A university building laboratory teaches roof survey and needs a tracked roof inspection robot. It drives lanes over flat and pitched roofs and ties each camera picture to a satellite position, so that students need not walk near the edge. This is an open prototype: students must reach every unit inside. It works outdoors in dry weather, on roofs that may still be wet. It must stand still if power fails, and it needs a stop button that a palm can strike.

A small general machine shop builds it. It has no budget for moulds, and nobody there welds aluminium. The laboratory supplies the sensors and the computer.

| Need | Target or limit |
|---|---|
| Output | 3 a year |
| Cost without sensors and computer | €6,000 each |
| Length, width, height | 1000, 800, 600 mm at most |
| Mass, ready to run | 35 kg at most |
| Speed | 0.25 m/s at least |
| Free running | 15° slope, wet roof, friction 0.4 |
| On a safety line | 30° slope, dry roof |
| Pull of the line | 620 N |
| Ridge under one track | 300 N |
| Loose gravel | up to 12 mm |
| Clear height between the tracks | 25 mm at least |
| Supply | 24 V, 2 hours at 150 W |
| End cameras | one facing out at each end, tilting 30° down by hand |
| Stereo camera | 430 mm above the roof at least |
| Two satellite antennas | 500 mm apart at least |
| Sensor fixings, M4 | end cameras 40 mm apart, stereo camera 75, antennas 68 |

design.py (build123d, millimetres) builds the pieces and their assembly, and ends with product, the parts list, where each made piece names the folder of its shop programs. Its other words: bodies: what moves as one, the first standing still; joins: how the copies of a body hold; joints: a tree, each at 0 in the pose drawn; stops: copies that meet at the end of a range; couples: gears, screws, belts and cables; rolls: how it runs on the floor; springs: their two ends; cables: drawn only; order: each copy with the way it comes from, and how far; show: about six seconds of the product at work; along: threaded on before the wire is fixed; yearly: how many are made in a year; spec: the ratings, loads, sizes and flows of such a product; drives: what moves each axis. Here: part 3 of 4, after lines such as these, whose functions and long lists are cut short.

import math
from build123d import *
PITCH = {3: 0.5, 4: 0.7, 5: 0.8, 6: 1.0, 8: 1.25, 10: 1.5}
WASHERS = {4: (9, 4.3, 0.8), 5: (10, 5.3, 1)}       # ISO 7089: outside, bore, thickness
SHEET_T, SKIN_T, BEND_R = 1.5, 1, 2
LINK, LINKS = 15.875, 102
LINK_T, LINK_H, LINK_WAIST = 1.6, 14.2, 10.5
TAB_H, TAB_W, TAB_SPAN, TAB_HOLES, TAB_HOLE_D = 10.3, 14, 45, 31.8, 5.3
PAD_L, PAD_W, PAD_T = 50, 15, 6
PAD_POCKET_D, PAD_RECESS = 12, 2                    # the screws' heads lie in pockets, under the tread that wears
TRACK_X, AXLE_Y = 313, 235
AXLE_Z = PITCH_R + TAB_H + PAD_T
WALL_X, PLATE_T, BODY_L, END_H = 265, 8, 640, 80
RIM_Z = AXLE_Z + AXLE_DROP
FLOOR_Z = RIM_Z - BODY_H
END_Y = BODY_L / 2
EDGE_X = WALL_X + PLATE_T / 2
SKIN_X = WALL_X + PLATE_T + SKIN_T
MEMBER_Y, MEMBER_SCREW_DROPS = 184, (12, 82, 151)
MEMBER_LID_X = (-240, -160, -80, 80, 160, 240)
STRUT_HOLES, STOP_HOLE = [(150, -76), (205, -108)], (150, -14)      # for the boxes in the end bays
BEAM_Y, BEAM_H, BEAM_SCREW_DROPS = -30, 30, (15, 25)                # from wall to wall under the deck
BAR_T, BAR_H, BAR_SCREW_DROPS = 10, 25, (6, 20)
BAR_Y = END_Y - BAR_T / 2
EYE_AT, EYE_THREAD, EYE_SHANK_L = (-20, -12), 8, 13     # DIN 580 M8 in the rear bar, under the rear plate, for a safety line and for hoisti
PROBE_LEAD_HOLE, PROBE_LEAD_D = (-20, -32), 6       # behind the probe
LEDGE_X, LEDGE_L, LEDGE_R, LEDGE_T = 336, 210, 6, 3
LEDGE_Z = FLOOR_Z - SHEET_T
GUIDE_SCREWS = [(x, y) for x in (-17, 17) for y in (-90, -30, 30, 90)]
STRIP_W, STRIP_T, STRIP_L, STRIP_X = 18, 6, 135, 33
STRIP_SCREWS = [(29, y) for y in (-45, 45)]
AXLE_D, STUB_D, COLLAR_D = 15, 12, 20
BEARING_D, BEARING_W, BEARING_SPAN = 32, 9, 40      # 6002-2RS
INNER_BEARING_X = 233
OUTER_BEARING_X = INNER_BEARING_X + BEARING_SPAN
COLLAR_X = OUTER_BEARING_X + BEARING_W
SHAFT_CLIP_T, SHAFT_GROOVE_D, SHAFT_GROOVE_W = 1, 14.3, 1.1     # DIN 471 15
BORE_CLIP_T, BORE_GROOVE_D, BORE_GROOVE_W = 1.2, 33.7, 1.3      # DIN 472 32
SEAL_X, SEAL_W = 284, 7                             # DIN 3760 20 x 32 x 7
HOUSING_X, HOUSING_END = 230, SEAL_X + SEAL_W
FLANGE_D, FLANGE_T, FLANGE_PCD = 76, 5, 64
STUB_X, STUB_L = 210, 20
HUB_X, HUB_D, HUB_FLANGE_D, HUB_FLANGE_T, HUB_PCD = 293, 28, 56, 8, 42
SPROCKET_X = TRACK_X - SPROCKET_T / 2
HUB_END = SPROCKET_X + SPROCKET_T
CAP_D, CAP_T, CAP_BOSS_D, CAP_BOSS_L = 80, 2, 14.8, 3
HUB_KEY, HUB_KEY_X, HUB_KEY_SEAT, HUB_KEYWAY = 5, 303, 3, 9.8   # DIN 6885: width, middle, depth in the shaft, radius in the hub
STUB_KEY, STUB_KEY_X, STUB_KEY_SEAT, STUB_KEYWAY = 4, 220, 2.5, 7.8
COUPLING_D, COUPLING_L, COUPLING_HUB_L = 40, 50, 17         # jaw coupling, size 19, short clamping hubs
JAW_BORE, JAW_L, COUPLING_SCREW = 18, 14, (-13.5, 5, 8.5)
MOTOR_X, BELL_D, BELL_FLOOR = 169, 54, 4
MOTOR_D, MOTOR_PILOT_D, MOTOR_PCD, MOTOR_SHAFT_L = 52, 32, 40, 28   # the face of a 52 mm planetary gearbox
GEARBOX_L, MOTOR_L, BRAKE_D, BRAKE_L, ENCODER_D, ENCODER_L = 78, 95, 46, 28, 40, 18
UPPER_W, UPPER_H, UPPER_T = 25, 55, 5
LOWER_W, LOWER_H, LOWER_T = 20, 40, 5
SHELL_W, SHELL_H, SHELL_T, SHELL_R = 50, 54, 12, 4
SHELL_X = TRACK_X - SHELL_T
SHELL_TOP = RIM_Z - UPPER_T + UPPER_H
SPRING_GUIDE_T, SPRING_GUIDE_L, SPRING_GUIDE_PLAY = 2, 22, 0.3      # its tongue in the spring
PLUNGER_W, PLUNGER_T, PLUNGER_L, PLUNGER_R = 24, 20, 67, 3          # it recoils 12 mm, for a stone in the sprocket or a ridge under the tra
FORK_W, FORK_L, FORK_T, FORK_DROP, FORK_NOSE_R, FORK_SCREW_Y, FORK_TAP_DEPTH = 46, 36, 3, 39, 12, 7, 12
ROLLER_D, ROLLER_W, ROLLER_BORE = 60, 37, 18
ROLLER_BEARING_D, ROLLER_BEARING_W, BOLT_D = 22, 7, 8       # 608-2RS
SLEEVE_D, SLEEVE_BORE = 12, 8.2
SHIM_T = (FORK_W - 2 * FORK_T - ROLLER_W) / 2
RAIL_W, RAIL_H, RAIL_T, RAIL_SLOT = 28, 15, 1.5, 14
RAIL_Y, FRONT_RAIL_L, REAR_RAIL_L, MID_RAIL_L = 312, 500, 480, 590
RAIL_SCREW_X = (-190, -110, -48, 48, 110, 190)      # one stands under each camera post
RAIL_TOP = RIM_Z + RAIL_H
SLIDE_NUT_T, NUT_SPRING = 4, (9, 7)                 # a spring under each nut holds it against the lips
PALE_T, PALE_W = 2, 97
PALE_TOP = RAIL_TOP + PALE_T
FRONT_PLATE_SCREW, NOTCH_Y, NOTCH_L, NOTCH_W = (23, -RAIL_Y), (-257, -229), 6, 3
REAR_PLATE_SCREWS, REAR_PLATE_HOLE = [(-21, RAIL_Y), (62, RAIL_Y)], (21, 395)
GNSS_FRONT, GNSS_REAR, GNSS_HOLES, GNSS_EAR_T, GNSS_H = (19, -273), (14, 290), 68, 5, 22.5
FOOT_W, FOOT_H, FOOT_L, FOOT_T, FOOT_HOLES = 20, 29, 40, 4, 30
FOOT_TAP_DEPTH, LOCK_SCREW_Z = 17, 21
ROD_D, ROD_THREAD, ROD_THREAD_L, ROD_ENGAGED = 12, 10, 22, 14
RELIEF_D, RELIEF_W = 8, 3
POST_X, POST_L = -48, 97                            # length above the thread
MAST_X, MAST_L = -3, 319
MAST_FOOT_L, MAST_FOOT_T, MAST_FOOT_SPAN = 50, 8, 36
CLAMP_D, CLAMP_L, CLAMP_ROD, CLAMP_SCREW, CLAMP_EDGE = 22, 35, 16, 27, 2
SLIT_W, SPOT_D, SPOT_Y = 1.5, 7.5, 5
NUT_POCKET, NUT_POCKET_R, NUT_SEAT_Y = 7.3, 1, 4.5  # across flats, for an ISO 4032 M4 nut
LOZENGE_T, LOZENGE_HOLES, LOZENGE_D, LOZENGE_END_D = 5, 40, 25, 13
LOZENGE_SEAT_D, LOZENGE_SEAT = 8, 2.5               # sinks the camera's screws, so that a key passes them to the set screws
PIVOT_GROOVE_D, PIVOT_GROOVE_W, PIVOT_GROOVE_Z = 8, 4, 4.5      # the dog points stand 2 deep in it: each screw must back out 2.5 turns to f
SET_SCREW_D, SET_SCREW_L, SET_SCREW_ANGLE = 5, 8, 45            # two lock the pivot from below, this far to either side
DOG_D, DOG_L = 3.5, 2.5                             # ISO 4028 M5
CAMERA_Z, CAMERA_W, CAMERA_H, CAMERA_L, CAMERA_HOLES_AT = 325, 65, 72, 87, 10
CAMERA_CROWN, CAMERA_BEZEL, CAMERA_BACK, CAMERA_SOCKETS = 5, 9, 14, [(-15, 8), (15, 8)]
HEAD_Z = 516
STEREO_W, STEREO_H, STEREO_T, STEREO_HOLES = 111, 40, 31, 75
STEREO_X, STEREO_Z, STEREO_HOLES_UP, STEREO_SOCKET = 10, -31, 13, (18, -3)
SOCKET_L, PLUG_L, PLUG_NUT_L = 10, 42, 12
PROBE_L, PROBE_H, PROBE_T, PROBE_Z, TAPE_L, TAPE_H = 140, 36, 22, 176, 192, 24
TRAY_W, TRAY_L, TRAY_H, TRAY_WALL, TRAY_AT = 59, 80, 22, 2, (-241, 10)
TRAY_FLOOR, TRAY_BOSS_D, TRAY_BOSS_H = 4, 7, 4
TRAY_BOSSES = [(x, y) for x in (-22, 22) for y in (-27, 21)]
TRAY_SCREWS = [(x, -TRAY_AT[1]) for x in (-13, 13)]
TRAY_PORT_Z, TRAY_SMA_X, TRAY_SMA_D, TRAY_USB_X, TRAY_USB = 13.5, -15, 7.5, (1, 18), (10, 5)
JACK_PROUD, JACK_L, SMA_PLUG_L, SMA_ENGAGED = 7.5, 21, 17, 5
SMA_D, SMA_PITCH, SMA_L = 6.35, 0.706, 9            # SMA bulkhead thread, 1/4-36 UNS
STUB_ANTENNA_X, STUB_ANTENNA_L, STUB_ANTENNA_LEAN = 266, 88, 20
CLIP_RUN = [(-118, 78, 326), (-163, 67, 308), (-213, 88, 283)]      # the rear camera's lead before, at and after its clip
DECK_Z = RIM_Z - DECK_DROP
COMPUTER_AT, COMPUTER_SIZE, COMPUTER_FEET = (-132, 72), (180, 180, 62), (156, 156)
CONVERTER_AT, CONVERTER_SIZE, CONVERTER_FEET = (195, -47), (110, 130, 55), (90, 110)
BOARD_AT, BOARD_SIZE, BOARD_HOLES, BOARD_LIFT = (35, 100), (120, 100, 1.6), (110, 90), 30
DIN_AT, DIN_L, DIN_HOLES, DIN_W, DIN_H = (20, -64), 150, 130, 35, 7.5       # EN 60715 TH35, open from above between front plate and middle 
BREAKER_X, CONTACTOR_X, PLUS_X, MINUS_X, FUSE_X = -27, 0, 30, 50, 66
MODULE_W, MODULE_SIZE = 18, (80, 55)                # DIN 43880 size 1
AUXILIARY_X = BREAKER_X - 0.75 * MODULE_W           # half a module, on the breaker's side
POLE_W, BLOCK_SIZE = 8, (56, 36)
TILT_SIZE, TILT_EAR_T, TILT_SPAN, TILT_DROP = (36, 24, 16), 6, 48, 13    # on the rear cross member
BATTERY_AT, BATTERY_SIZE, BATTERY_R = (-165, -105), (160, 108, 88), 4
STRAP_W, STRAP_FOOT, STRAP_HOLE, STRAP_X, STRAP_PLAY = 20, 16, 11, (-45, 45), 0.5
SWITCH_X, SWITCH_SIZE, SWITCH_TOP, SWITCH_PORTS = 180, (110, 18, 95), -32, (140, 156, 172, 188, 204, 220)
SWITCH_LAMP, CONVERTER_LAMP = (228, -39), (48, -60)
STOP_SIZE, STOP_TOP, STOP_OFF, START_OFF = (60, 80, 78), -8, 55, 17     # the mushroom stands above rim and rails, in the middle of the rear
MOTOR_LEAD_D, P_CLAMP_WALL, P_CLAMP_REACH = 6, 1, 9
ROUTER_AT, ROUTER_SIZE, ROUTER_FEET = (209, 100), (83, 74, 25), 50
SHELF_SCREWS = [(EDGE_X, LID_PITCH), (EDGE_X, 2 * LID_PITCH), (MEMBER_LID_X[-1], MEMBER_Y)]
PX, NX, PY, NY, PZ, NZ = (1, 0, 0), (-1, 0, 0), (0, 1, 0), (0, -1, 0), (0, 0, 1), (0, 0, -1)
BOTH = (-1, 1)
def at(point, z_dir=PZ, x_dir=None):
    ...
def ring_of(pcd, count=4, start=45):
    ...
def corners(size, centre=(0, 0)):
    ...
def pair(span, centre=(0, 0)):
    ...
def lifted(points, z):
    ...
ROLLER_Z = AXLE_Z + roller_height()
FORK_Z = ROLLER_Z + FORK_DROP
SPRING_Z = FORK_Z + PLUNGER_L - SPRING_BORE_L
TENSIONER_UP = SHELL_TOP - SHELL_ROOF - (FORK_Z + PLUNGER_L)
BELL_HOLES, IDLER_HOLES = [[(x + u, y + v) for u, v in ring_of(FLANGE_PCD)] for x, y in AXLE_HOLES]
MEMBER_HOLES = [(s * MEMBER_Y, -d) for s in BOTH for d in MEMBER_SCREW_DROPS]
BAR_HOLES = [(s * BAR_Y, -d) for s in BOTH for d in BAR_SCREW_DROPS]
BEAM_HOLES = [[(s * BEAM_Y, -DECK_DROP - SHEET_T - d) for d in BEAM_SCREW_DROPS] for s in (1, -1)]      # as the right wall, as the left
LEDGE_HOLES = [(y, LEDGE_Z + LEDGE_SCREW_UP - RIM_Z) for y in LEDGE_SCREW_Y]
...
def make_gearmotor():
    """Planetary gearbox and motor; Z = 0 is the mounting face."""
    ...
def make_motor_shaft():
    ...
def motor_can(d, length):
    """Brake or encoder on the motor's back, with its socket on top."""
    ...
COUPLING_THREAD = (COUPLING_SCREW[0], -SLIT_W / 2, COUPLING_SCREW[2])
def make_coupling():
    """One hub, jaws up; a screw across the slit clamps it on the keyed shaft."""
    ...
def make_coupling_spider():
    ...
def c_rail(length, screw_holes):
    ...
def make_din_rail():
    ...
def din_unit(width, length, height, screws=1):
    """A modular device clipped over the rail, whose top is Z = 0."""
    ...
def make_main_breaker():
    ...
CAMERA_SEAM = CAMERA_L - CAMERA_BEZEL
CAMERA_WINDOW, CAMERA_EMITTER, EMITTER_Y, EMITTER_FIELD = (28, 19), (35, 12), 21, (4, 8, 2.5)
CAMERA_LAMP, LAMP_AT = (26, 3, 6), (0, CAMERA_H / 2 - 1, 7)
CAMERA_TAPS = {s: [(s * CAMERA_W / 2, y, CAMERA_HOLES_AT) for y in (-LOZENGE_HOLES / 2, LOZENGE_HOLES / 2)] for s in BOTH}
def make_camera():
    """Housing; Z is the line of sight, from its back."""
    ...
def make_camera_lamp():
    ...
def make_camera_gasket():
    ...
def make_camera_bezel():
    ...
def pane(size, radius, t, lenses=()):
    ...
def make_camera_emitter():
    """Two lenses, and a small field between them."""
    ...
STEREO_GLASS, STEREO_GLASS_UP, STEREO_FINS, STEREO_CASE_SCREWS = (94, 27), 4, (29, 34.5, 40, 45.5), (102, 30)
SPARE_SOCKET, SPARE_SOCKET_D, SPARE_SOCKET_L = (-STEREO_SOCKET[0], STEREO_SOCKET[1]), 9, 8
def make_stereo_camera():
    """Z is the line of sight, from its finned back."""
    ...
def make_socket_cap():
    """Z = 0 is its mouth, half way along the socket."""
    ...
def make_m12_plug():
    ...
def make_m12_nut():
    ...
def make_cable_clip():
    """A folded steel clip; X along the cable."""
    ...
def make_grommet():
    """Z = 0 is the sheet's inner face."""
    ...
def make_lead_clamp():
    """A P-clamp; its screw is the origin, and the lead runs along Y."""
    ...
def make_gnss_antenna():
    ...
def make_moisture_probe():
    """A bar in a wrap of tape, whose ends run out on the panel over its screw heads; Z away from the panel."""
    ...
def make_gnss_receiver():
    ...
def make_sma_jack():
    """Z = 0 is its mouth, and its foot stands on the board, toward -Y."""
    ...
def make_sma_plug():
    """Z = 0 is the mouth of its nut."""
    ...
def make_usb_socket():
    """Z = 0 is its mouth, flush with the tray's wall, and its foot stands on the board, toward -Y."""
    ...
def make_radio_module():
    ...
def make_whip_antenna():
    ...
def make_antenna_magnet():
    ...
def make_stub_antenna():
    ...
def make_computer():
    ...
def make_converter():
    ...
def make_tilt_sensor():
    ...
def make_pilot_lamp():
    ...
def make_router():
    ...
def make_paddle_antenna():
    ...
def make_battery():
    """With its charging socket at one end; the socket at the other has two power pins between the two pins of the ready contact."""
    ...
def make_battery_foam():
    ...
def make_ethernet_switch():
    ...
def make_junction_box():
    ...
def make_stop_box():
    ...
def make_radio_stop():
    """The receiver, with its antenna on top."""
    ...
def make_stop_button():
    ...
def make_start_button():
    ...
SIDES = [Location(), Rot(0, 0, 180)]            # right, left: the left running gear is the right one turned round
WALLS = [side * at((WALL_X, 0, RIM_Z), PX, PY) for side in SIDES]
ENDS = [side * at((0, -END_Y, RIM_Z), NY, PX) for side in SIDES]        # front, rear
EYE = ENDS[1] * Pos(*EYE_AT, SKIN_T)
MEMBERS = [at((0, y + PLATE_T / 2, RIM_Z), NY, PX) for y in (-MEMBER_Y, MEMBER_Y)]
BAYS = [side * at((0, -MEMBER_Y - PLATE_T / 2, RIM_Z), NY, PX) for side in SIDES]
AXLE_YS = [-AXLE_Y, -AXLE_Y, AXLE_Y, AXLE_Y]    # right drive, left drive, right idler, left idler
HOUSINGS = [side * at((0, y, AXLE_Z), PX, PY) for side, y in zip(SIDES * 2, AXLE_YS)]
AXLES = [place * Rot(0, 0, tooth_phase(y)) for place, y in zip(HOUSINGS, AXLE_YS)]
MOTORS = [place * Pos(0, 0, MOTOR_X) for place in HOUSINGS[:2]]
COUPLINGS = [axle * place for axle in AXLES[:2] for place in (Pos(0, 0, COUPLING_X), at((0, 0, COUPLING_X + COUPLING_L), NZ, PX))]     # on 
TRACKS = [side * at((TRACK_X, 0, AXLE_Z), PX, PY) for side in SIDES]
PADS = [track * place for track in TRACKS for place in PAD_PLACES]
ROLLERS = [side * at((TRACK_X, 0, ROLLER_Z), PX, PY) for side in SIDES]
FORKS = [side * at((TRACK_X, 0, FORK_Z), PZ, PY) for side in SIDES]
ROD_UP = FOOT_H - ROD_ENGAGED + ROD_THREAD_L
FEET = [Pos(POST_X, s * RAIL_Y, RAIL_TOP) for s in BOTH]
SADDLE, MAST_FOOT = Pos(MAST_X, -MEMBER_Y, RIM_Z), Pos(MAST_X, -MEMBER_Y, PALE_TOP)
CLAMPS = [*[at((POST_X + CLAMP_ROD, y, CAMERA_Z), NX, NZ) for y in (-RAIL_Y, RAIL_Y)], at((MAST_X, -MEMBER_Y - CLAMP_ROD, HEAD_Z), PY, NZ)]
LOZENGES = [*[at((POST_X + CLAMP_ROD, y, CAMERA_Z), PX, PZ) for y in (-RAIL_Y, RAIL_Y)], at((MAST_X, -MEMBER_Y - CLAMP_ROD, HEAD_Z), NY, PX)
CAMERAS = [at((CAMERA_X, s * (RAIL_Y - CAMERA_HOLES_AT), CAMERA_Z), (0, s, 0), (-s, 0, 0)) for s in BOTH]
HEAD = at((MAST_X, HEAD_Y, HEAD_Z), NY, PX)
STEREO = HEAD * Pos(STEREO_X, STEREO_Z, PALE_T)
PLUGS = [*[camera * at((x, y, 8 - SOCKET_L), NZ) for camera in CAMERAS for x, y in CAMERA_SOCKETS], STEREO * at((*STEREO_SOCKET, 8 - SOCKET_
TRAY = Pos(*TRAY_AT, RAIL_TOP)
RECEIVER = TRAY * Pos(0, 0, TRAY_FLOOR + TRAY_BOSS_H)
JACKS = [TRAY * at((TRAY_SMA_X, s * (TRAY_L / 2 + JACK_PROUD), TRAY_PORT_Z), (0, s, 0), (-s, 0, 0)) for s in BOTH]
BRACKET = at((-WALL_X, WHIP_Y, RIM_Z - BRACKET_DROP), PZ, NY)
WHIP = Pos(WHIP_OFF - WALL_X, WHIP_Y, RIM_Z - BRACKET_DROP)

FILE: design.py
CLIP_WAY = (Vector(CLIP_RUN[2]) - CLIP_RUN[0]).normalized()
CLIP = at(CLIP_RUN[1], CLIP_WAY.cross(Vector(PZ)).cross(CLIP_WAY), CLIP_WAY)
LEAD_CLAMPS = [side * Pos(MEMBER_LID_X[3], -MEMBER_Y, RIM_Z) for side in SIDES]
DECK = Pos(0, 0, DECK_Z)
FLOOR = Pos(0, 0, FLOOR_Z)
BATTERY = FLOOR * Pos(*BATTERY_AT, SHEET_T)
TILT = MEMBERS[1] * Pos(0, -TILT_DROP, PLATE_T)
ROUTER = Pos(*ROUTER_AT, RIM_Z + SHEET_T)
FOOT_SCREWS = [p for s in BOTH for p in pair(FOOT_HOLES, (POST_X, s * RAIL_Y))]
RAIL_NUTS = [*FOOT_SCREWS[:2], FRONT_PLATE_SCREW, *FOOT_SCREWS[2:], *REAR_PLATE_SCREWS, *[(TRAY_AT[0] + x, 0) for x, _ in TRAY_SCREWS]]
RAIL_SCREWS = [*[(x, s * BAR_Y) for s in BOTH for x in RAIL_SCREW_X], *pair(2 * EDGE_X)]
GNSS_SCREWS = pair(GNSS_HOLES, GNSS_FRONT) + pair(GNSS_HOLES, GNSS_REAR)


def each(places, shape, points=((0, 0),), z=0, way=PZ):
    """Copies of a shape at the given points of each place."""
    return [place * at((*p, z)[:3], way, PX if way in (PZ, NZ) else None) * shape for place in places for p in points]


if __name__ == "__main__":
    WORLD = [Location()]
    pan_m4x6, pan_m4x8, pan_m4x12, pan_m3x6 = pan_screw(4, 6), pan_screw(4, 8), pan_screw(4, 12), pan_screw(3, 6)
    cap_m4x8, cap_m4x10, cap_m4x12, cap_m4x16 = cap_screw(4, 8), cap_screw(4, 10), cap_screw(4, 12), cap_screw(4, 16)
    cap_m5x8, cap_m5x10, cap_m5x12, sunk_m5x16 = cap_screw(5, 8), cap_screw(5, 10), cap_screw(5, 12), sunk_screw(5, 16)
    clinch_nut, lock_nut, shell, pilot_lamp = make_clinch_nut(), nut(5), make_tensioner_shell(), make_pilot_lamp()
    sunk_m4x16, cap_m5x16, washer_m5 = sunk_screw(4, 16), cap_screw(5, 16), tube(*WASHERS[5])

    axle_bearings = [(0, 0, INNER_BEARING_X), (0, 0, OUTER_BEARING_X)]
    roller_bearings = [(0, 0, -ROLLER_W / 2), (0, 0, ROLLER_W / 2 - ROLLER_BEARING_W)]
    uppers = [side * Pos(SHELL_X, 0, RIM_Z - UPPER_T) for side in SIDES]
    lowers = [side * Pos(SKIN_X, 0, RIM_Z - UPPER_T) for side in SIDES]
    guides = [side * Pos(TRACK_X, 0, LEDGE_Z) for side in SIDES]
    din = DECK * Pos(0, DIN_AT[1], DIN_H)
    assembly = Compound(children=[
        *each(WALLS, make_side_plate()),  # Side plate
        *each(WALLS, make_side_skin(), z=PLATE_T),  # Side skin
        *each(MEMBERS, make_cross_member()),  # Cross member
        *each(ENDS, make_end_bar(), z=-BAR_T),  # End bar
        DECK * Pos(0, BEAM_Y, -SHEET_T) * make_deck_beam(),  # Deck beam-1
        *each(ENDS, make_end_skin()),  # End skin
        FLOOR * make_floor(),  # Floor-1
        *[screw for wall, beam in zip(WALLS, BEAM_HOLES) for screw in each([wall], sunk_m4x16, MEMBER_HOLES + beam, PLATE_T)],  # Member screw
        *each(WALLS, cap_screw(4, 20), BAR_HOLES, PLATE_T + SKIN_T),  # Corner screw
        *each(WALLS, pan_m4x8, SKIN_HOLES, PLATE_T + SKIN_T),  # Side skin screw
        *each(ENDS, button_screw(4, 8), END_HOLES, SKIN_T),  # End skin screw
        EYE * make_tether_eye(),  # Tether eye-1
        *each([FLOOR], pan_m4x8, FLOOR_HOLES, -SHEET_T, NZ),  # Floor screw
        *[FLOOR * at(p, SLOPE_OUT[s]) * Pos(0, 0, SHEET_T) * pan_m4x8 for s in BOTH for p in SLOPE_HOLES[s]],  # Slope screw
        *each([side * at((SKIN_X, 0, LEDGE_Z), PZ, NY) for side in SIDES], make_guide_bracket()),  # Guide bracket
        *each(WALLS, cap_m5x12, LEDGE_HOLES, PLATE_T + SKIN_T + LEDGE_T),  # Guide bracket screw
        *each(guides, make_chain_guide(), way=NZ),  # Chain guide
        *each(guides, make_rubbing_strip(), [(STRIP_X, 0)]),  # Rubbing strip
        *each(guides, pan_screw(4, 10), GUIDE_SCREWS, LEDGE_T),  # Guide screw
        *each(guides, pan_screw(4, 14), STRIP_SCREWS, STRIP_T),  # Strip screw

        *each(HOUSINGS, make_axle_housing(), z=HOUSING_X),  # Axle housing
        *each(HOUSINGS, tube(BEARING_D, 20.4, BEARING_W), axle_bearings),  # Axle bearing outer ring
        *each(AXLES, tube(20.4, AXLE_D, BEARING_W), axle_bearings),  # Axle bearing inner ring
        *each(AXLES, make_axle(), z=STUB_X),  # Axle
        *each(AXLES, make_bearing_spacer(), z=INNER_BEARING_X + BEARING_W),  # Bearing spacer
        *each(AXLES, circlip(18.4, SHAFT_GROOVE_D, SHAFT_CLIP_T), z=INNER_BEARING_X - SHAFT_CLIP_T),  # Shaft circlip
        *each(HOUSINGS, circlip(BORE_GROOVE_D, 28, BORE_CLIP_T), z=COLLAR_X),  # Bore circlip
        *each(HOUSINGS, make_shaft_seal(), z=SEAL_X),  # Shaft seal
        *each(AXLES, parallel_key(HUB_KEY), [(AXLE_D / 2 - HUB_KEY_SEAT, 0)], HUB_KEY_X),  # Hub key
        *each(AXLES, make_hub(), z=HUB_X),  # Hub
        *each(AXLES, make_sprocket(), z=SPROCKET_X),  # Sprocket
        *each(AXLES, sunk_m5x16, ring_of(HUB_PCD), HUB_END),  # Sprocket screw
        *each(AXLES, make_hub_cap(), z=HUB_END),  # Hub cap
        *each(AXLES, sunk_m5x16, z=HUB_END + CAP_T),  # Cap screw
        *each(HOUSINGS[2:], cap_m5x12, ring_of(FLANGE_PCD), WALL_X - FLANGE_T, NZ),  # Idler screw
        *each(AXLES[:2], parallel_key(STUB_KEY), [(STUB_D / 2 - STUB_KEY_SEAT, 0)], STUB_KEY_X),  # Coupling key
        *each(COUPLINGS, make_coupling()),  # Coupling
        *each(COUPLINGS, cap_m5x16, [COUPLING_SCREW], way=PY),  # Coupling screw
        *each(COUPLINGS[::2], make_coupling_spider(), z=COUPLING_HUB_L),  # Coupling spider
        *each(MOTORS, make_motor_bell()),  # Motor bell
        *each(MOTORS, make_bell_cover()),  # Bell cover
        *each(MOTORS, pan_screw(2.9, 6.5), COVER_SCREWS, way=PY),  # Cover screw
        *each(MOTORS, make_gearmotor()),  # Gearmotor
        *each(AXLES[:2], make_motor_shaft(), z=MOTOR_X),  # Gearmotor shaft
        *each(MOTORS, motor_can(BRAKE_D, BRAKE_L), z=-MOTOR_BACK),  # Motor brake
        *each(MOTORS, motor_can(ENCODER_D, ENCODER_L), z=-MOTOR_BACK - BRAKE_L),  # Motor encoder
        *each(MOTORS, cap_m5x12, ring_of(MOTOR_PCD), BELL_FLOOR),  # Motor screw
        *each(WALLS, cap_screw(5, 25), BELL_HOLES, PLATE_T),  # Bell screw

        *each(TRACKS, make_chain()),  # Chain
        *each(PADS, make_pad()),  # Pad
        *each(PADS, sunk_screw(5, 14), pair(TAB_HOLES), PAD_T - PAD_RECESS),  # Pad screw
        *[pad * at((x, y, -LINK_T), NZ, PY) * lock_nut for pad in PADS for x, y in pair(TAB_HOLES)],  # Pad nut

        *each(uppers, make_upper_angle()),  # Upper angle
        *each(lowers, make_lower_angle()),  # Lower angle
        *each([p * Pos(0, 0, -LOWER_T) for p in lowers], cap_m5x10, LOWER_TOP_HOLES, way=NZ),  # Angle screw
        *each([p * Pos(LOWER_T, 0, 0) for p in lowers], washer_m5, LOWER_WALL_HOLES, way=PX),  # Wall washer
        *each([p * Pos(LOWER_T + WASHERS[5][2], 0, 0) for p in lowers], cap_m5x16, LOWER_WALL_HOLES, way=PX),  # Wall screw
        *[side * at((TRACK_X - s * SHELL_T, 0, SHELL_TOP), (s, 0, 0), (0, s, 0)) * shell for side in SIDES for s in (1, -1)],  # Tensioner shell
        *each(uppers, make_shell_bush(), SHELL_TAPS, way=PX),  # Shell bush
        *each([p * Pos(2 * SHELL_T, 0, 0) for p in uppers], washer_m5, SHELL_TAPS, way=PX),  # Shell washer
        *each([p * Pos(2 * SHELL_T + WASHERS[5][2], 0, 0) for p in uppers], cap_screw(5, 40), SHELL_TAPS, way=PX),  # Shell screw
        *each([side * at((TRACK_X, 0, FORK_Z), PX, PY) for side in SIDES], make_plunger(), z=-PLUNGER_T / 2),  # Plunger
        *each(SIDES, make_tension_spring(), [(TRACK_X, 0)], SPRING_Z),  # Tension spring
        *each([side * at((TRACK_X, 0, SHELL_TOP), PX, PY) for side in SIDES], make_spring_guide(), z=-SPRING_GUIDE_T / 2),  # Spring guide
        *each(FORKS, make_fork()),  # Fork
        *each(FORKS, pan_m4x12, pair(2 * FORK_SCREW_Y), -FORK_T, NZ),  # Fork screw
        *each(ROLLERS, make_roller()),  # Roller
        *each(ROLLERS, tube(ROLLER_BEARING_D, 12.5, ROLLER_BEARING_W), roller_bearings),  # Roller bearing outer ring
        *each(ROLLERS, tube(12.5, BOLT_D, ROLLER_BEARING_W), roller_bearings),  # Roller bearing inner ring
        *each(ROLLERS, make_roller_sleeve(), z=ROLLER_BEARING_W - ROLLER_W / 2),  # Roller sleeve
        *each(ROLLERS, tube(SLEEVE_D, SLEEVE_BORE, SHIM_T), [(0, 0, -ROLLER_W / 2 - SHIM_T), (0, 0, ROLLER_W / 2)]),  # Roller shim
        *each(ROLLERS, cap_screw(BOLT_D, 55), z=FORK_W / 2),  # Roller bolt
        *each(ROLLERS, nut(BOLT_D), z=-FORK_W / 2, way=NZ),  # Roller nut

        Pos(0, -RAIL_Y, RIM_Z) * c_rail(FRONT_RAIL_L, [(x, RAIL_Y - BAR_Y) for x in RAIL_SCREW_X]),  # Front rail-1
        Pos(0, RAIL_Y, RIM_Z) * c_rail(REAR_RAIL_L, [(x, BAR_Y - RAIL_Y) for x in RAIL_SCREW_X]),  # Rear rail-1
        Pos(0, 0, RIM_Z) * c_rail(MID_RAIL_L, pair(2 * EDGE_X)),  # Middle rail-1
        *each(WORLD, cap_m4x8, RAIL_SCREWS, RIM_Z + RAIL_T),  # Rail screw
        *each(WORLD, make_slide_nut(), RAIL_NUTS, RAIL_TOP - RAIL_T),  # Slide nut
        Pos(*GNSS_FRONT, RAIL_TOP) * make_front_plate(),  # Front plate-1
        Pos(*GNSS_REAR, RAIL_TOP) * make_rear_plate(),  # Rear plate-1
        *each(WORLD, cap_m4x10, [FRONT_PLATE_SCREW, *REAR_PLATE_SCREWS], PALE_TOP),  # Plate screw
        *each(WORLD, make_gnss_antenna(), [GNSS_FRONT, GNSS_REAR], PALE_TOP),  # GNSS antenna
        *each(WORLD, clinch_nut, GNSS_SCREWS, RAIL_TOP, NZ),  # Plate nut
        *each(WORLD, pan_screw(4, 10), GNSS_SCREWS, PALE_TOP + GNSS_EAR_T),  # Antenna screw
        *each(FEET, make_rod_foot()),  # Rod foot
        *each(WORLD, tube(*WASHERS[4]), FOOT_SCREWS, RAIL_TOP + FOOT_T),  # Foot washer
        *each(WORLD, cap_m4x12, FOOT_SCREWS, RAIL_TOP + FOOT_T + WASHERS[4][2]),  # Foot screw
        SADDLE * make_mast_saddle(),  # Mast saddle-1
        *each([SADDLE], cap_m5x16, SKIRT_HOLES, way=PY),  # Skirt screw
        *each(WORLD, cap_screw(4, 25), SADDLE_SCREWS, PALE_TOP),  # Saddle screw
        MAST_FOOT * make_mast_foot(),  # Mast foot-1
        *each(WORLD, cap_screw(5, 20), MAST_FOOT_SCREWS, PALE_TOP + MAST_FOOT_T),  # Mast foot screw
        *each(FEET, make_camera_post(), z=ROD_UP),  # Camera post
        MAST_FOOT * make_mast(),  # Mast-1
        *each(FEET, pan_m4x6, [(-ROD_THREAD / 2 - 6, 0)], LOCK_SCREW_Z, NX),  # Lock screw
        *each([MAST_FOOT], pan_m4x6, [(0, ROD_D / 2 + 6)], LOCK_SCREW_Z, PY),  # Lock screw
        *each(CLAMPS, make_rod_clamp()),  # Rod clamp
        *each(CLAMPS, cap_screw(4, 14), [(0, -SPOT_Y)], CLAMP_SCREW, NY),  # Clamp screw
        *each([clamp * at((0, NUT_SEAT_Y, CLAMP_SCREW), PY, PX) for clamp in CLAMPS], nut(4)),  # Clamp nut
        *each([clamp * place for clamp in CLAMPS for place in SET_SCREWS], make_set_screw(), z=PIVOT_GROOVE_D / 2 + SET_SCREW_L),  # Set screw
        *each(LOZENGES[:2], make_camera_flange()),  # Camera flange
        LOZENGES[2] * make_mast_flange(),  # Mast flange-1
        *each(LOZENGES[:2], cap_m4x8, pair(LOZENGE_HOLES), LOZENGE_SEAT, NZ),  # Camera screw
        *each(CAMERAS, make_camera()),  # Camera
        *each(CAMERAS, make_camera_lamp(), [LAMP_AT]),  # Camera lamp
        *each(CAMERAS, make_camera_gasket(), z=CAMERA_SEAM - 2),  # Camera gasket
        *each(CAMERAS, make_camera_bezel(), z=CAMERA_SEAM),  # Camera bezel
        *each(CAMERAS, pane(CAMERA_WINDOW, 4, 2.5), z=CAMERA_L - 4),  # Camera window
        *each(CAMERAS, make_camera_emitter(), [(0, -EMITTER_Y), (0, EMITTER_Y)], CAMERA_L - 4),  # Camera emitter
        HEAD * make_mast_plate(),  # Mast plate-1
        *each([HEAD], tube(15, 5.3, 1), pair(LOZENGE_HOLES), PALE_T),  # Head washer
        *each([HEAD], cap_m5x8, pair(LOZENGE_HOLES), PALE_T + 1),  # Head screw
        STEREO * make_stereo_camera(),  # Stereo camera-1
        STEREO * Pos(0, STEREO_GLASS_UP, STEREO_T - 2) * pane(STEREO_GLASS, 3, 1.5, [(-37.5, 7, 0.3), (0, 7, 0.3), (17, 5, 0.3), (37.5, 7, 0.3)]),  # Stereo glass-1
        STEREO * Pos(*SPARE_SOCKET, -SPARE_SOCKET_L / 2) * make_socket_cap(),  # Socket cap-1
        *each([HEAD], pan_m4x8, STEREO_SCREWS, way=NZ),  # Stereo screw
        *each(PLUGS, make_m12_plug()),  # M12 plug
        *each(PLUGS, make_m12_nut()),  # M12 nut
        at((0, -END_Y - SKIN_T, PROBE_Z), NY, PX) * make_moisture_probe(),  # Moisture probe-1
        ENDS[0] * Pos(*PROBE_LEAD_HOLE) * make_grommet(),  # Grommet-1
        TRAY * make_receiver_tray(),  # Receiver tray-1
        *each([TRAY], pan_screw(4, 10), TRAY_SCREWS, TRAY_FLOOR),  # Tray screw
        RECEIVER * make_gnss_receiver(),  # GNSS receiver-1
        RECEIVER * Pos(0, 2, 13.6) * make_radio_module(),  # Radio module-1
        *each(JACKS, make_sma_jack()),  # SMA jack
        *each(JACKS, make_sma_plug(), z=-SMA_ENGAGED),  # SMA plug
        *each([TRAY * at((0, -TRAY_L / 2, TRAY_PORT_Z), NY, PX)], make_usb_socket(), [(x, 0) for x in TRAY_USB_X]),  # USB socket
        *each([RECEIVER], pan_screw(2.9, 9.5), TRAY_BOSSES, 1.6),  # Receiver screw
        BRACKET * make_antenna_bracket(),  # Antenna bracket-1
        *each([BRACKET * Pos(0, SHEET_T, 0)], cap_m4x8, BRACKET_SCREWS, way=PY),  # Bracket screw
        WHIP * make_whip_antenna(),  # Whip antenna-1
        WHIP * at((0, 0, -SHEET_T), NZ) * nut(SMA_D),  # Antenna nut-1
        Pos(STUB_ANTENNA_X, 0, RAIL_TOP) * make_antenna_magnet(),  # Antenna magnet-1
        Pos(STUB_ANTENNA_X, 0, RAIL_TOP + 3) * make_stub_antenna(),  # Stub antenna-1
        CLIP * make_cable_clip(),  # Cable clip-1
        *each(LEAD_CLAMPS, make_lead_clamp()),  # Lead clamp
        *each(LEAD_CLAMPS, pan_m3x6, z=2 * P_CLAMP_WALL),  # Lead clamp screw

        DECK * make_deck(),  # Deck-1
        *[DECK * at(p, (0, -s, 0)) * Pos(0, 0, SHEET_T) * cap_m5x10 for s in BOTH for p in DECK_TAB_HOLES[s]],  # Deck screw
        *each([DECK], pan_m4x8, BEAM_SCREWS),  # Beam screw
        DECK * Pos(*COMPUTER_AT) * make_computer(),  # Computer-1
        DECK * Pos(*CONVERTER_AT) * make_converter(),  # Converter-1
        DECK * Pos(*CONVERTER_AT) * Pos(*CONVERTER_LAMP, CONVERTER_SIZE[2]) * pilot_lamp,  # Converter lamp-1
        TILT * make_tilt_sensor(),  # Tilt sensor-1
        *each([TILT], cap_m4x12, pair(TILT_SPAN), TILT_EAR_T),  # Tilt screw
        *each([DECK], pan_m4x8, UNIT_HOLES, -SHEET_T, NZ),  # Unit screw
        DECK * Pos(*BOARD_AT, BOARD_LIFT) * make_drive_board(),  # Drive board-1
        *each([DECK], make_board_spacer(), SPACER_HOLES),  # Board spacer
        *each([DECK], pan_screw(3, 8), SPACER_HOLES, -SHEET_T, NZ),  # Spacer screw
        *each([DECK], pan_screw(3, 8), SPACER_HOLES, BOARD_LIFT + BOARD_SIZE[2]),  # Board screw
        DECK * Pos(*DIN_AT) * make_din_rail(),  # DIN rail-1
        *each([DECK], clinch_nut, DIN_SCREWS, -SHEET_T, NZ),  # Deck nut
        *each([DECK], pan_m4x6, DIN_SCREWS, 1),  # DIN rail screw
        din * Pos(BREAKER_X, 0) * make_main_breaker(),  # Main breaker-1
        din * Pos(AUXILIARY_X, 0) * din_unit(MODULE_W / 2, *MODULE_SIZE),  # Auxiliary contact-1
        din * Pos(CONTACTOR_X, 0) * din_unit(2 * MODULE_W, *MODULE_SIZE, 4),  # Contactor-1
        din * Pos(PLUS_X, 0) * din_unit(2 * POLE_W, *BLOCK_SIZE, 2),  # Plus block-1
        din * Pos(MINUS_X, 0) * din_unit(3 * POLE_W, *BLOCK_SIZE, 3),  # Minus block-1
        din * Pos(FUSE_X, 0) * din_unit(POLE_W, *BLOCK_SIZE),  # Fuse holder-1
        BATTERY * Rot(0, 0, 90) * make_battery_tray(),  # Battery tray-1
        BATTERY * make_battery(),  # Battery-1
        *each([BATTERY], make_battery_strap(), [(x, 0) for x in STRAP_X]),  # Battery strap
        *each([BATTERY], make_battery_foam(), [(x, 0) for x in STRAP_X], STRAP_H),  # Battery foam
        *each([FLOOR], clinch_nut, STRAP_HOLES, -SHEET_T, NZ),  # Floor nut
        *each([FLOOR], pan_m4x8, STRAP_HOLES, 2 * SHEET_T),  # Strap screw
        BAYS[0] * make_ethernet_switch(),  # Ethernet switch-1
        BAYS[0] * Pos(*SWITCH_LAMP, SWITCH_SIZE[1]) * pilot_lamp,  # Switch lamp-1
        BAYS[0] * make_junction_box(),  # Junction box-1
        BAYS[1] * make_stop_box(),  # Stop box-1
        BAYS[1] * make_radio_stop(),  # Radio stop-1
        BAYS[1] * at((-STOP_HOLE[0], STOP_TOP, STOP_OFF), PY) * make_stop_button(),  # Stop button-1
        BAYS[1] * at((-STOP_HOLE[0], STOP_TOP, START_OFF), PY) * make_start_button(),  # Start button-1
        *each(BAYS[:1], cap_m4x16, POD_HOLES, -PLATE_T, NZ),  # Box screw

        *each(BAYS[1:], cap_m4x16, STOP_HOLES + RADIO_HOLES, -PLATE_T, NZ),  # Box screw
        Pos(*ROUTER_AT, RIM_Z) * make_router_shelf(),  # Router shelf-1
        *each(WORLD, pan_m3x6, SHELF_SCREWS, RIM_Z + SHEET_T),  # Shelf screw
        ROUTER * make_router(),  # Router-1
        ROUTER * at((48, ROUTER_SIZE[1] / 2 + 11, 4), NY, PX) * make_paddle_antenna(),  # Paddle antenna-1
        *each([ROUTER], pan_m4x8, pair(ROUTER_FEET), -SHEET_T, NZ),  # Router screw
    ])


# ================================================================ product
def share(piece, index=0, count=1):
    """The names of the index-th set of count copies."""
    return [f"{piece}-{index * count + i + 1}" for i in range(count)]


def made(folder, material, finish, **more):
    return {"folder": folder, "material": material, "finish": finish, **more}


def unit(name, finish, material, grams, **more):
    return {"bought": name, "finish": finish, "material": material, "grams": grams, **more}


def threads(points, along, d, depth, pitch=None, male=False):
    return [{"male": male, "d": d, "pitch": pitch or PITCH[d], "from": list(p), "to": [a + depth * b for a, b in zip(p, along)]} for p in points]


def put(copies, way, travel=30, **more):
    return {"put": [copies] if isinstance(copies, str) else copies, "from": [round(v, 4) for v in way], "travel": travel, **more}


def lay(copies, *path):
    return {"put": [copies] if isinstance(copies, str) else copies, "path": [list(move) for move in path]}


def first(*copies):
    return {"put": list(copies)}


def group(name, *steps):
    return {"group": name, "steps": list(steps)}


def socket(place, point=(0, 0, 0), way=PZ):
    origin = (place * Pos(*point)).position
    return tuple(origin), tuple((place * Pos(Vector(point) + way)).position - origin)


def turn(way, side):
    """A direction of the right side, as it lies on the given side."""
    return (way[0], way[1], way[2]) if side % 2 == 0 else (-way[0], -way[1], way[2])


ALU, ALU_SHEET, ALU_ANGLE, STEEL, STAINLESS, ACETAL = "aluminium 6061-T6", "aluminium 5052-H32", "aluminium 6063-T6", "steel C45", "stainless steel 303", "acetal (POM)"
SHAFT_STEEL = "stainless steel 420"             # bar as sold, quenched and tempered: yield 600 MPa
PALE, GREEN, BLACK, GREY, LAMP_GREEN = "#d9d9d6 paint", "#35b58a plastic", "black plastic", "#8f9396 plastic", "#5fe83a plastic"
GEARMOTOR = "DC gear motor 24 V 60 W, 100:1, 52 mm, spring-applied brake 0.3 N m, encoder"
CAMERA = "3D time-of-flight camera 24 V 10 W, M12 Ethernet and supply"
STEREO_CAMERA = "stereo depth camera, PoE 7 W, M12"
RECEIVER_BOARD = "RTK GNSS receiver board 5 V with radio module"
MOBILE_ROUTER = "LTE router 24 V 5 W with paddle antenna"
WLAN_ANTENNA = "WLAN rod antenna on a magnet base"
STOP = "emergency stop button 22 mm, latching, 2 NC, and start button, 1 NO, in their box with two splicing connectors"
RADIO_STOP = "radio stop 434 MHz: receiver 24 V 2 W with a stop contact, open within 0.5 s of a lost signal, and a start contact; handset with stop and start keys"
JAW_COUPLING = "jaw coupling size 19, 40 x 50, clamping hubs bored 12 with keyways, spider 98 Shore A, 21 N m rated, 42 peak"
CONVERTER = "DC/DC converter 24 V to 24 V, 100 W, regulated"
ETHERNET_SWITCH = "Ethernet switch, 6 ports with PoE, 24 V 12 W"
M12_PLUG = "M12 plug, keyed, 4 A"
SCREWS = {          # every screw without a lock nut is set with medium threadlocker, but for the clamp, lock and tapping screws; the set screws have a locking patch
    "ISO7045 M3x6": ["Shelf screw", "Lead clamp screw"], "ISO7045 M3x8": ["Spacer screw", "Board screw"],
    "ISO7045 M4x6": ["Lock screw", "DIN rail screw"],
    "ISO7045 M4x8": ["Side skin screw", "Floor screw", "Slope screw", "Stereo screw", "Unit screw", "Router screw", "Beam screw", "Strap screw"],
    "ISO7045 M4x10": ["Antenna screw", "Tray screw", "Guide screw"], "ISO7045 M4x12": ["Fork screw"], "ISO7045 M4x14": ["Strip screw"],
    "ISO4762 M4x8": ["Rail screw", "Bracket screw", "Camera screw"], "ISO4762 M4x10": ["Plate screw"], "ISO4762 M4x12": ["Foot screw", "Tilt screw"],
    "ISO4762 M4x14": ["Clamp screw"], "ISO4762 M4x16": ["Box screw"], "ISO4762 M4x20": ["Corner screw"], "ISO4762 M4x25": ["Saddle screw"],
    "ISO4762 M5x8": ["Head screw"], "ISO4762 M5x10": ["Angle screw", "Deck screw"],
    "ISO4762 M5x12": ["Idler screw", "Motor screw", "Guide bracket screw"], "ISO4762 M5x16": ["Coupling screw", "Wall screw", "Skirt screw"],
    "ISO4762 M5x20": ["Mast foot screw"], "ISO4762 M5x25": ["Bell screw"], "ISO4762 M5x40": ["Shell screw"], "ISO4762 M8x55": ["Roller bolt"],
    "ISO10642 M4x16": ["Member screw"], "ISO10642 M5x14": ["Pad screw"], "ISO10642 M5x16": ["Sprocket screw", "Cap screw"],
    "ISO7380 M4x8": ["End skin screw"], "TAPPING 2.9x6.5": ["Cover screw"], "TAPPING 2.9x9.5": ["Receiver screw"], "ISO4032 M4": ["Clamp nut"], "ISO7089 M4": ["Foot washer"],
    "ISO7089 M5": ["Shell washer", "Wall washer"], "ISO7040 M5": ["Pad nut"], "ISO7040 M8": ["Roller nut"], "CLINCH M4": ["Plate nut", "Deck nut", "Floor nut"],
    "BEARING 6002": ["Axle bearing outer ring", "Axle bearing inner ring"], "BEARING 608": ["Roller bearing outer ring", "Roller bearing inner ring"],
}
ROD_THREADS = threads([(0, 0, -RELIEF_W)], NZ, ROD_THREAD, ROD_THREAD_L - RELIEF_W, male=True)
PIECES = {
    "Side plate": made("side_plate", ALU, "aluminium"),
    "Side skin": made("side_skin", ALU_SHEET, "#b3aea6 aluminium"),
    "Cross member": made("cross_member", ALU, "aluminium"),
    "End bar": made("end_bar", ALU, "aluminium"),
    "Deck beam": made("deck_beam", ALU, "aluminium"),
    "End skin": made("end_skin", ALU_SHEET, "#b3aea6 aluminium"),
    "Floor": made("floor", ALU_SHEET, "#b3aea6 aluminium"),
    "Guide bracket": made("guide_bracket", ALU_SHEET, "#b3aea6 aluminium"),
    "Chain guide": made("chain_guide", "HDPE", GREEN),
    "Rubbing strip": made("rubbing_strip", "HDPE", GREEN),
    "Axle housing": made("axle_housing", ALU, "aluminium"),
    "Axle": made("axle", SHAFT_STEEL, "stainless steel"),
    "Bearing spacer": made("bearing_spacer", ALU, "aluminium"),
    "Hub": made("hub", "aluminium 7075-T6", "black anodised aluminium"),
    "Sprocket": made("sprocket", STEEL, "#5c3d2b paint"),
    "Hub cap": made("hub_cap", ALU, "#45403c anodised aluminium"),
    "Motor bell": made("motor_bell", ALU, "aluminium"),
    "Bell cover": made("bell_cover", ALU_SHEET, "aluminium"),
    "Pad": made("pad", "TPU", "#55322a plastic"),
    "Upper angle": made("upper_angle", ALU_ANGLE, "aluminium"),
    "Lower angle": made("lower_angle", ALU_ANGLE, "aluminium"),
    "Tensioner shell": made("tensioner_shell", ACETAL, BLACK),
    "Shell bush": made("shell_bush", STAINLESS, "stainless steel"),
    "Spring guide": made("spring_guide", "stainless steel 304", "stainless steel"),
    "Plunger": made("plunger", ACETAL, BLACK),
    "Tension spring": made("tension_spring", "stainless steel 304", "stainless steel"),
    "Fork": made("fork", "steel DC01", "black paint"),
    "Roller": made("roller", ACETAL, BLACK),
    "Roller sleeve": made("roller_sleeve", STAINLESS, "stainless steel"),
    "Front plate": made("front_plate", ALU_SHEET, PALE),
    "Rear plate": made("rear_plate", ALU_SHEET, PALE),
    "Mast plate": made("mast_plate", ALU_SHEET, "#c4c3c0 paint"),
    "Rod foot": made("rod_foot", ALU, "aluminium", threads=threads([(0, 0, FOOT_H)], NZ, ROD_THREAD, FOOT_TAP_DEPTH)),
    "Mast saddle": made("mast_saddle", ALU, "aluminium"),
    "Mast foot": made("mast_foot", ALU, "aluminium"),
    "Camera post": made("camera_post", SHAFT_STEEL, "stainless steel", threads=ROD_THREADS),
    "Mast": made("mast", SHAFT_STEEL, "stainless steel"),
    "Rod clamp": made("rod_clamp", ALU, "aluminium"),
    "Camera flange": made("camera_flange", ALU, "aluminium"),
    "Mast flange": made("mast_flange", ALU, "aluminium"),
    "Receiver tray": made("receiver_tray", "PETG", BLACK),
    "Antenna bracket": made("antenna_bracket", ALU_SHEET, "aluminium"),
    "Deck": made("deck", ALU_SHEET, "aluminium"),
    "Battery tray": made("battery_tray", ALU_SHEET, "aluminium"),
    "Battery strap": made("battery_strap", ALU_SHEET, "aluminium"),
    "Router shelf": made("router_shelf", ALU_SHEET, "black paint"),
    "Drive board": made("drive_board", "FR4", "#14632f plastic"),
    **{piece: {"bought": size, "finish": "steel" if "BEARING" in size else "zinc steel"} for size, pieces in SCREWS.items() for piece in pieces},
    "Chain": unit("roller chain ISO 606 10B-1, 102 links with joining link, K1 tabs on every outer link", "#3d3934 steel", "steel", 1600),
    "Shaft circlip": unit("circlip DIN 471 15", "blackened steel", "spring steel", 0.7, flexible=True),
    "Bore circlip": unit("circlip DIN 472 32", "blackened steel", "spring steel", 2.2, flexible=True),
    "Shaft seal": unit("radial shaft seal DIN 3760 20x32x7", "black rubber", "rubber NBR", 5),
    "Hub key": unit("parallel key DIN 6885 A 5x5x16", "steel", "steel", 3),
    "Coupling key": unit("parallel key DIN 6885 A 4x4x16", "steel", "steel", 2),
    "Coupling": unit(JAW_COUPLING, "aluminium", "aluminium", 58, threads=threads([COUPLING_THREAD], NY, 5, 12)),
    "Coupling spider": unit(JAW_COUPLING, "#c0281e plastic", "TPU", 10),
    "Set screw": unit("set screw ISO 4028 M5x8, dog point, with a nylon locking patch", "zinc steel", "steel", 0.8,
                      threads=threads([(0, 0, 0)], NZ, SET_SCREW_D, SET_SCREW_L - DOG_L, male=True)),
    "Tether eye": unit("eye bolt DIN 580 M8, 140 kg", "zinc steel", "steel", 60, threads=threads([(0, 0, 0)], NZ, EYE_THREAD, EYE_SHANK_L, male=True)),
    "Roller shim": unit("shim ring 8x12x1.5", "stainless steel", "stainless steel", 0.7),
    "Head washer": unit("large washer ISO 7093 M5", "zinc steel", "steel", 1.4),
    "Gearmotor": unit(GEARMOTOR, "#b9b2a0 steel", "steel", 1200, threads=threads(lifted(ring_of(MOTOR_PCD), 0), NZ, 5, 10)),
    "Gearmotor shaft": unit(GEARMOTOR, "steel", "steel", 36),
    "Motor brake": unit(GEARMOTOR, "blackened steel", "steel", 150),
    "Motor encoder": unit(GEARMOTOR, BLACK, "PA6", 25),
    "Front rail": unit("C-rail 28x15x1.5, galvanised, 500 long", "zinc steel", "steel", 380),
    "Rear rail": unit("C-rail 28x15x1.5, galvanised, 480 long", "zinc steel", "steel", 365),
    "Middle rail": unit("C-rail 28x15x1.5, yellow zinc, 590 long", "#b39a62 steel", "steel", 450),
    "Slide nut": unit("spring channel nut M4 for C-rail 28x15", "zinc steel", "steel", 9, threads=threads([(0, 0, 0)], NZ, 4, SLIDE_NUT_T)),
    "Board spacer": unit("hexagon spacer M3x30, tapped through", "brass", "brass", 5, threads=threads([(0, 0, 0)], PZ, 3, BOARD_LIFT)),
    "DIN rail": unit("mounting rail EN 60715 TH35-7.5, 150 long", "zinc steel", "steel", 50),
    "Main breaker": unit("DC circuit breaker 20 A, main switch and fuse", "#dcdcd8 plastic", "PA6", 100),
    "Auxiliary contact": unit("auxiliary contact for the breaker, 1 NO, 24 V 2 A", "#dcdcd8 plastic", "PA6", 35),
    "Contactor": unit("contactor 25 A DC, 3 NO contacts, coil 24 V 2 W", GREY, "PA6", 170),
    "Plus block": unit("rail distribution block 41 A, 4 terminals in common", "#e0701c plastic", "PA6", 24),
    "Minus block": unit("rail distribution block 41 A, 6 terminals in common", "#1d3470 plastic", "PA6", 36),
    "Fuse holder": unit("rail fuse terminal with a 5 x 20 fuse, T 6.3 A", BLACK, "PA6", 18),
    "Battery": unit("lithium-ion battery 24 V 15 Ah with management board, protection, thermistor, charging socket and a potential-free ready contact", "#55585c plastic", "ABS", 1800),
    "Battery foam": unit("self-adhesive foam tape 20 x 6, 100 long", "black rubber", "foam", 2),
    "Computer": unit("fanless mini-ITX computer 24 V 35 W", "#1c1b1b paint", "aluminium", 900, threads=threads(lifted(corners(COMPUTER_FEET), 0), PZ, 4, 8)),
    "Converter": unit(CONVERTER, "#4d504c paint", "aluminium", 400, threads=threads(lifted(corners(CONVERTER_FEET), 0), PZ, 4, 8)),
    "Converter lamp": unit(CONVERTER, LAMP_GREEN, "PC", 0.1),
    "Tilt sensor": unit("two-axis tilt sensor 5 V, for an upright face", BLACK, "PA6", 25),
    "Ethernet switch": unit(ETHERNET_SWITCH, "#202224 paint", "aluminium", 220, threads=threads(lifted(POD_HOLES[2:], 0), PZ, 4, 10)),
    "Switch lamp": unit(ETHERNET_SWITCH, LAMP_GREEN, "PC", 0.1),
    "Junction box": unit("junction box 24 V 4 A with M20 gland", "#c9c7c2 plastic", "PC", 90, threads=threads(lifted(POD_HOLES[:2], 0), PZ, 4, 10)),
    "Stop box": unit(STOP, "#4a4c4e plastic", "PC", 160, threads=threads(lifted(STOP_HOLES, 0), PZ, 4, 10)),
    "Stop button": unit(STOP, "#c0281e plastic", "PA6", 25),
    "Start button": unit(STOP, "#2c6b3f plastic", "PA6", 15),
    "Radio stop": unit(RADIO_STOP, BLACK, "PA6", 130, threads=threads(lifted(RADIO_HOLES, 0), PZ, 4, 10)),
    "Router": unit(MOBILE_ROUTER, "#1e1e21 paint", "aluminium", 125, threads=threads(lifted(pair(ROUTER_FEET), 0), PZ, 4, 8)),
    "Paddle antenna": unit(MOBILE_ROUTER, BLACK, "ABS", 15),
    "Camera": unit(CAMERA, "#232325 paint", "aluminium", 650, threads=[
        *[t for s in BOTH for t in threads(CAMERA_TAPS[s], (-s, 0, 0), 4, 8)], *threads(lifted(CAMERA_SOCKETS, 0), NZ, 12, SOCKET_L, 1, True)]),
    "Camera lamp": unit(CAMERA, "#f2b21c plastic", "PC", 1),
    "Camera gasket": unit(CAMERA, "#e8732a plastic", "PA6", 5),
    "Camera bezel": unit(CAMERA, "#161616 plastic", "PA6", 60),
    "Camera window": unit(CAMERA, "#5f9a78 plastic", "glass", 4),
    "Camera emitter": unit(CAMERA, "#8e877c plastic", "PC", 2),
    "Stereo camera": unit(STEREO_CAMERA, "#bdbab6 paint", "aluminium", 200, threads=[
        *threads(lifted(pair(STEREO_HOLES, (0, STEREO_HOLES_UP)), 0), PZ, 4, 8), *threads([(*STEREO_SOCKET, 0)], NZ, 12, SOCKET_L, 1, True)]),
    "Stereo glass": unit(STEREO_CAMERA, "#07070c plastic", "glass", 10),
    "Socket cap": unit(STEREO_CAMERA, BLACK, "PA6", 0.4),
    "M12 plug": unit(M12_PLUG, BLACK, "PA6", 9),
    "M12 nut": unit(M12_PLUG, "stainless steel", "brass", 6, threads=threads([(0, 0, 0)], PZ, 12, 8, 1)),
    "GNSS antenna": unit("multi-band GNSS antenna, active 3.3 V", "#1d1d1e plastic", "ABS", 90),
    "GNSS receiver": unit(RECEIVER_BOARD, "#1b3fa0 plastic", "FR4", 25),
    "Radio module": unit(RECEIVER_BOARD, "zinc steel", "FR4", 6),
    "SMA jack": unit(RECEIVER_BOARD, "brass", "brass", 6, threads=threads([(0, 0, 0)], NZ, SMA_D, JACK_PROUD, SMA_PITCH, True)),
    "USB socket": unit(RECEIVER_BOARD, "stainless steel", "stainless steel", 0.7),
    "SMA plug": unit("SMA crimp plug for RG174", "brass", "brass", 3, threads=threads([(0, 0, 0)], PZ, SMA_D, SMA_ENGAGED, SMA_PITCH)),
    "Whip antenna": unit("whip antenna 868 MHz, hinged, SMA bulkhead mount", BLACK, "ABS", 25, threads=threads([(0, 0, 0)], NZ, SMA_D, SMA_L, SMA_PITCH, True)),
    "Antenna nut": unit("SMA nut 1/4-36", "brass", "brass", 0.4, threads=threads([(0, 0, 0)], PZ, SMA_D, NUTS[SMA_D][1], SMA_PITCH)),
    "Stub antenna": unit(WLAN_ANTENNA, BLACK, "ABS", 5),
    "Antenna magnet": unit(WLAN_ANTENNA, BLACK, "neodymium magnet", 8),
    "Cable clip": unit("steel clip for a 6.5 mm cable", "stainless steel", "stainless steel", 8),
    "Lead clamp": unit("P-clamp for a 6 mm cable", BLACK, "PA6", 0.5),
    "Grommet": unit("cable grommet 3 x 6 for 1 mm sheet", "black rubber", "rubber EPDM", 0.2),
    "Moisture probe": unit("moisture sensor bar 5 V, taped", "#d9bf9f plastic", "ABS", 80),
}

AXLE_NAMES = ["right drive", "left drive", "right idler", "left idler"]
SIDE_NAMES = ["right", "left"]
HEAD_NAMES = ["front camera", "rear camera", "mast head"]
CLAMP_NAMES, TILT_NAMES = ["front clamp", "rear clamp", "mast head"], ["front tilt", "rear tilt"]
PAD_COUNT = LINKS // 2


def shares(index, **counts):
    return [copy for piece, count in counts.items() for copy in share(piece.replace("_", " "), index, count)]


def motor_parts(i):
    return shares(i, Gearmotor=1, Gearmotor_shaft=1, Motor_brake=1, Motor_encoder=1)


def camera_parts(i):
    return shares(i, Camera=1, Camera_lamp=1, Camera_gasket=1, Camera_bezel=1, Camera_window=1, Camera_emitter=2)


BODIES = {"body": ["Floor-1"]}
for i, name in enumerate(AXLE_NAMES):
    BODIES[name] = shares(i, Axle=1, Axle_bearing_inner_ring=2, Bearing_spacer=1, Shaft_circlip=1, Hub_key=1, Hub=1, Sprocket=1, Sprocket_screw=4, Hub_cap=1, Cap_screw=1)
for i, side in enumerate(SIDE_NAMES):
    BODIES[AXLE_NAMES[i]] += shares(i, Coupling_key=1, Coupling=2, Coupling_screw=2, Coupling_spider=1, Gearmotor_shaft=1)
    BODIES[f"{side} tensioner"] = shares(i, Plunger=1, Fork=1, Fork_screw=2, Roller_bearing_inner_ring=2, Roller_sleeve=1, Roller_shim=2, Roller_bolt=1, Roller_nut=1)
    BODIES[f"{side} roller"] = shares(i, Roller=1, Roller_bearing_outer_ring=2)
    BODIES[CLAMP_NAMES[i]] = shares(i, Rod_clamp=1, Clamp_screw=1, Clamp_nut=1, Set_screw=2)
    BODIES[HEAD_NAMES[i]] = camera_parts(i) + shares(i, Camera_flange=1, Camera_screw=2, M12_plug=2, M12_nut=2)
BODIES["mast head"] = [*shares(2, Rod_clamp=1, Clamp_screw=1, Clamp_nut=1, Set_screw=2), "M12 plug-5", "M12 nut-5",
                       *shares(0, Mast_flange=1, Mast_plate=1, Head_washer=2, Head_screw=2, Stereo_camera=1, Stereo_glass=1, Socket_cap=1, Stereo_screw=2)]

RAIL_DEVICES = shares(0, Main_breaker=1, Auxiliary_contact=1, Contactor=1, Plus_block=1, Minus_block=1, Fuse_holder=1)
JOINS = [
    *[[ring, f"Axle housing-{i + 1}", "press"] for i in range(4) for ring in share("Axle bearing outer ring", i, 2) + share("Shaft seal", i)],
    *[[part, f"Axle-{i + 1}", "press"] for i in range(4) for part in share("Axle bearing inner ring", i, 2) + share("Hub key", i)],
    *[[f"Shaft circlip-{i}", f"Axle-{i}", "snap"] for i in (1, 2, 3, 4)],
    *[[f"Bore circlip-{i}", f"Axle housing-{i}", "snap"] for i in (1, 2, 3, 4)],
    *[[f"Coupling key-{i}", f"Axle-{i}", "press"] for i in (1, 2)],
    *[[hub, f"{shaft}-{i + 1}", "clamp"] for i in (0, 1) for hub, shaft in zip(share("Coupling", i, 2), ("Gearmotor shaft", "Axle"))],
    *[[bush, half, "press"] for i in (0, 1) for bush in share("Shell bush", i, 2) for half in share("Tensioner shell", i, 2)],
    *[[ring, f"Roller-{i + 1}", "press"] for i in (0, 1) for ring in share("Roller bearing outer ring", i, 2)],
    *[[clinch, plate, "press"] for i, plate in enumerate(["Front plate-1", "Rear plate-1"]) for clinch in share("Plate nut", i, 2)],
    *[[clinch, "Deck-1", "press"] for clinch in share("Deck nut", 0, 2)],
    *[[clinch, "Floor-1", "press"] for clinch in share("Floor nut", 0, 4)],
    *[[device, "DIN rail-1", "snap"] for device in RAIL_DEVICES],
    *[[f"Battery foam-{i}", f"Battery strap-{i}", "glue"] for i in (1, 2)],
    ["Grommet-1", "End skin-1", "snap"], ["Antenna magnet-1", "Middle rail-1", "magnet"],
    ["Stub antenna-1", "Antenna magnet-1", "glue"],         # sold as one, with the magnet bonded into its base
    ["Moisture probe-1", "End skin-1", "glue"],     # it is held by adhesive tape across its ends
]

FRONT_DOWN = PALE_TOP + 3 + CAMERA_H / 2 - CAMERA_Z            # the camera meets the plate's screw
REAR_DOWN = PALE_TOP + GNSS_H + CAMERA_H / 2 - CAMERA_Z        # the camera meets the antenna
HEAD_DOWN = PALE_TOP + MAST_FOOT_T + STEREO_H / 2 - STEREO_Z - HEAD_Z       # the stereo camera meets the foot
JOINTS = [{"name": name, "type": "hinge", "on": "body", "moves": name, "at": list(turn((TRACK_X, y, AXLE_Z), i)), "axis": list(PX)}
          for i, (name, y) in enumerate(zip(AXLE_NAMES, AXLE_YS))]
for i, side in enumerate(SIDE_NAMES):
    middle = list(turn((TRACK_X, 0, ROLLER_Z), i))
    JOINTS += [
        # the chain holds the slide at 0; as it wears the slide sinks, and is brought back there by letting the bracket down its slots
        {"name": f"{side} tensioner", "type": "slide", "on": "body", "moves": f"{side} tensioner", "at": middle, "axis": list(PZ), "range": [0, TENSIONER_UP]},
        {"name": f"{side} roller", "type": "hinge", "on": f"{side} tensioner", "moves": f"{side} roller", "at": middle, "axis": list(PX)},
    ]
JOINTS += [
    {"name": name, "type": "turn-slide", "on": "body", "moves": CLAMP_NAMES[i], "at": list(place), "axis": list(PZ), "range": {"slide": slide, "turn": [-180, 180]},
     "comes_out": True, "holds_by": [f"Rod clamp-{i + 1}", holder]}
    for i, (name, place, slide, holder) in enumerate([
        ("front camera", (POST_X, -RAIL_Y, CAMERA_Z), [FRONT_DOWN, 10], "Camera post-1"),
        ("rear camera", (POST_X, RAIL_Y, CAMERA_Z), [REAR_DOWN, 10], "Camera post-2"),
        ("mast head", (MAST_X, -MEMBER_Y, HEAD_Z), [HEAD_DOWN, 8], "Mast-1")])
]
JOINTS += [         # positive looks down at the roof
    {"name": name, "type": "hinge", "on": CLAMP_NAMES[i], "moves": HEAD_NAMES[i], "at": list(LOZENGES[i].position), "axis": list(turn(PX, i)),
     "holds_by": [f"Set screw-{2 * i + 1}", f"Camera flange-{i + 1}"]} for i, name in enumerate(TILT_NAMES)
]


def axle_steps(i):
    out, inward, n = turn(PX, i), turn(NX, i), i + 1
    keyside, screw_side = socket(AXLES[i], way=PX)[1], socket(AXLES[i], way=PY)[1]
    rings = [[f"Axle bearing {ring} ring-{2 * i + k}" for ring in ("inner", "outer")] for k in (1, 2)]
    steps = [
        group(f"shaft {n}", first(f"Axle-{n}"), put(rings[1], inward, 80), put(f"Bearing spacer-{n}", inward, 70), put(rings[0], inward, 40), put(f"Shaft circlip-{n}", inward)),
        group(f"axle unit {n}", first(f"Axle housing-{n}"), put(f"@shaft {n}", out, 90), put(f"Bore circlip-{n}", out, 40), put(f"Shaft seal-{n}", out, 40), put(f"Hub key-{n}", keyside, 45)),
        group(f"wheel {n}", first(f"Hub-{n}"), put(f"Sprocket-{n}", out), put(share("Sprocket screw", i, 4), out)),
    ]
    if i < 2:
        # each hub has its screw started on the bench, and is clamped once it sits on its shaft: the motor's through the bell's window
        steps[:0] = [group(f"hub {k}", first(f"Coupling-{k}"), put(f"Coupling screw-{k}", Vector(screw_side) * s)) for k, s in ((2 * n - 1, 1), (2 * n, -1))]
        steps[3]["steps"] += [put(f"Coupling key-{n}", keyside, 45), put(f"@hub {2 * n}", inward, 40)]
    steps.append(lay(f"@axle unit {n}", turn((-60, 0, 0), i), (0, 0, 140)))
    if i < 2:
        steps += [group(f"drive {n}", first(*motor_parts(i)), put(f"Motor bell-{n}", out, 40), put(share("Motor screw", i, 4), out, 100),
                        put(f"@hub {2 * n - 1}", out, 100), put(f"Coupling spider-{n}", out, 80), put(f"Bell cover-{n}", PZ), put(share("Cover screw", i, 2), PZ)),
                  lay(f"@drive {n}", turn((-70, 0, 0), i), (0, 0, 140)), put(share("Bell screw", i, 4), out, 60)]
    else:
        steps.append(put(share("Idler screw", i - 2, 4), inward, 60))
    return steps + [put(f"@wheel {n}", out, 40), put(f"Hub cap-{n}", out), put(f"Cap screw-{n}", out)]
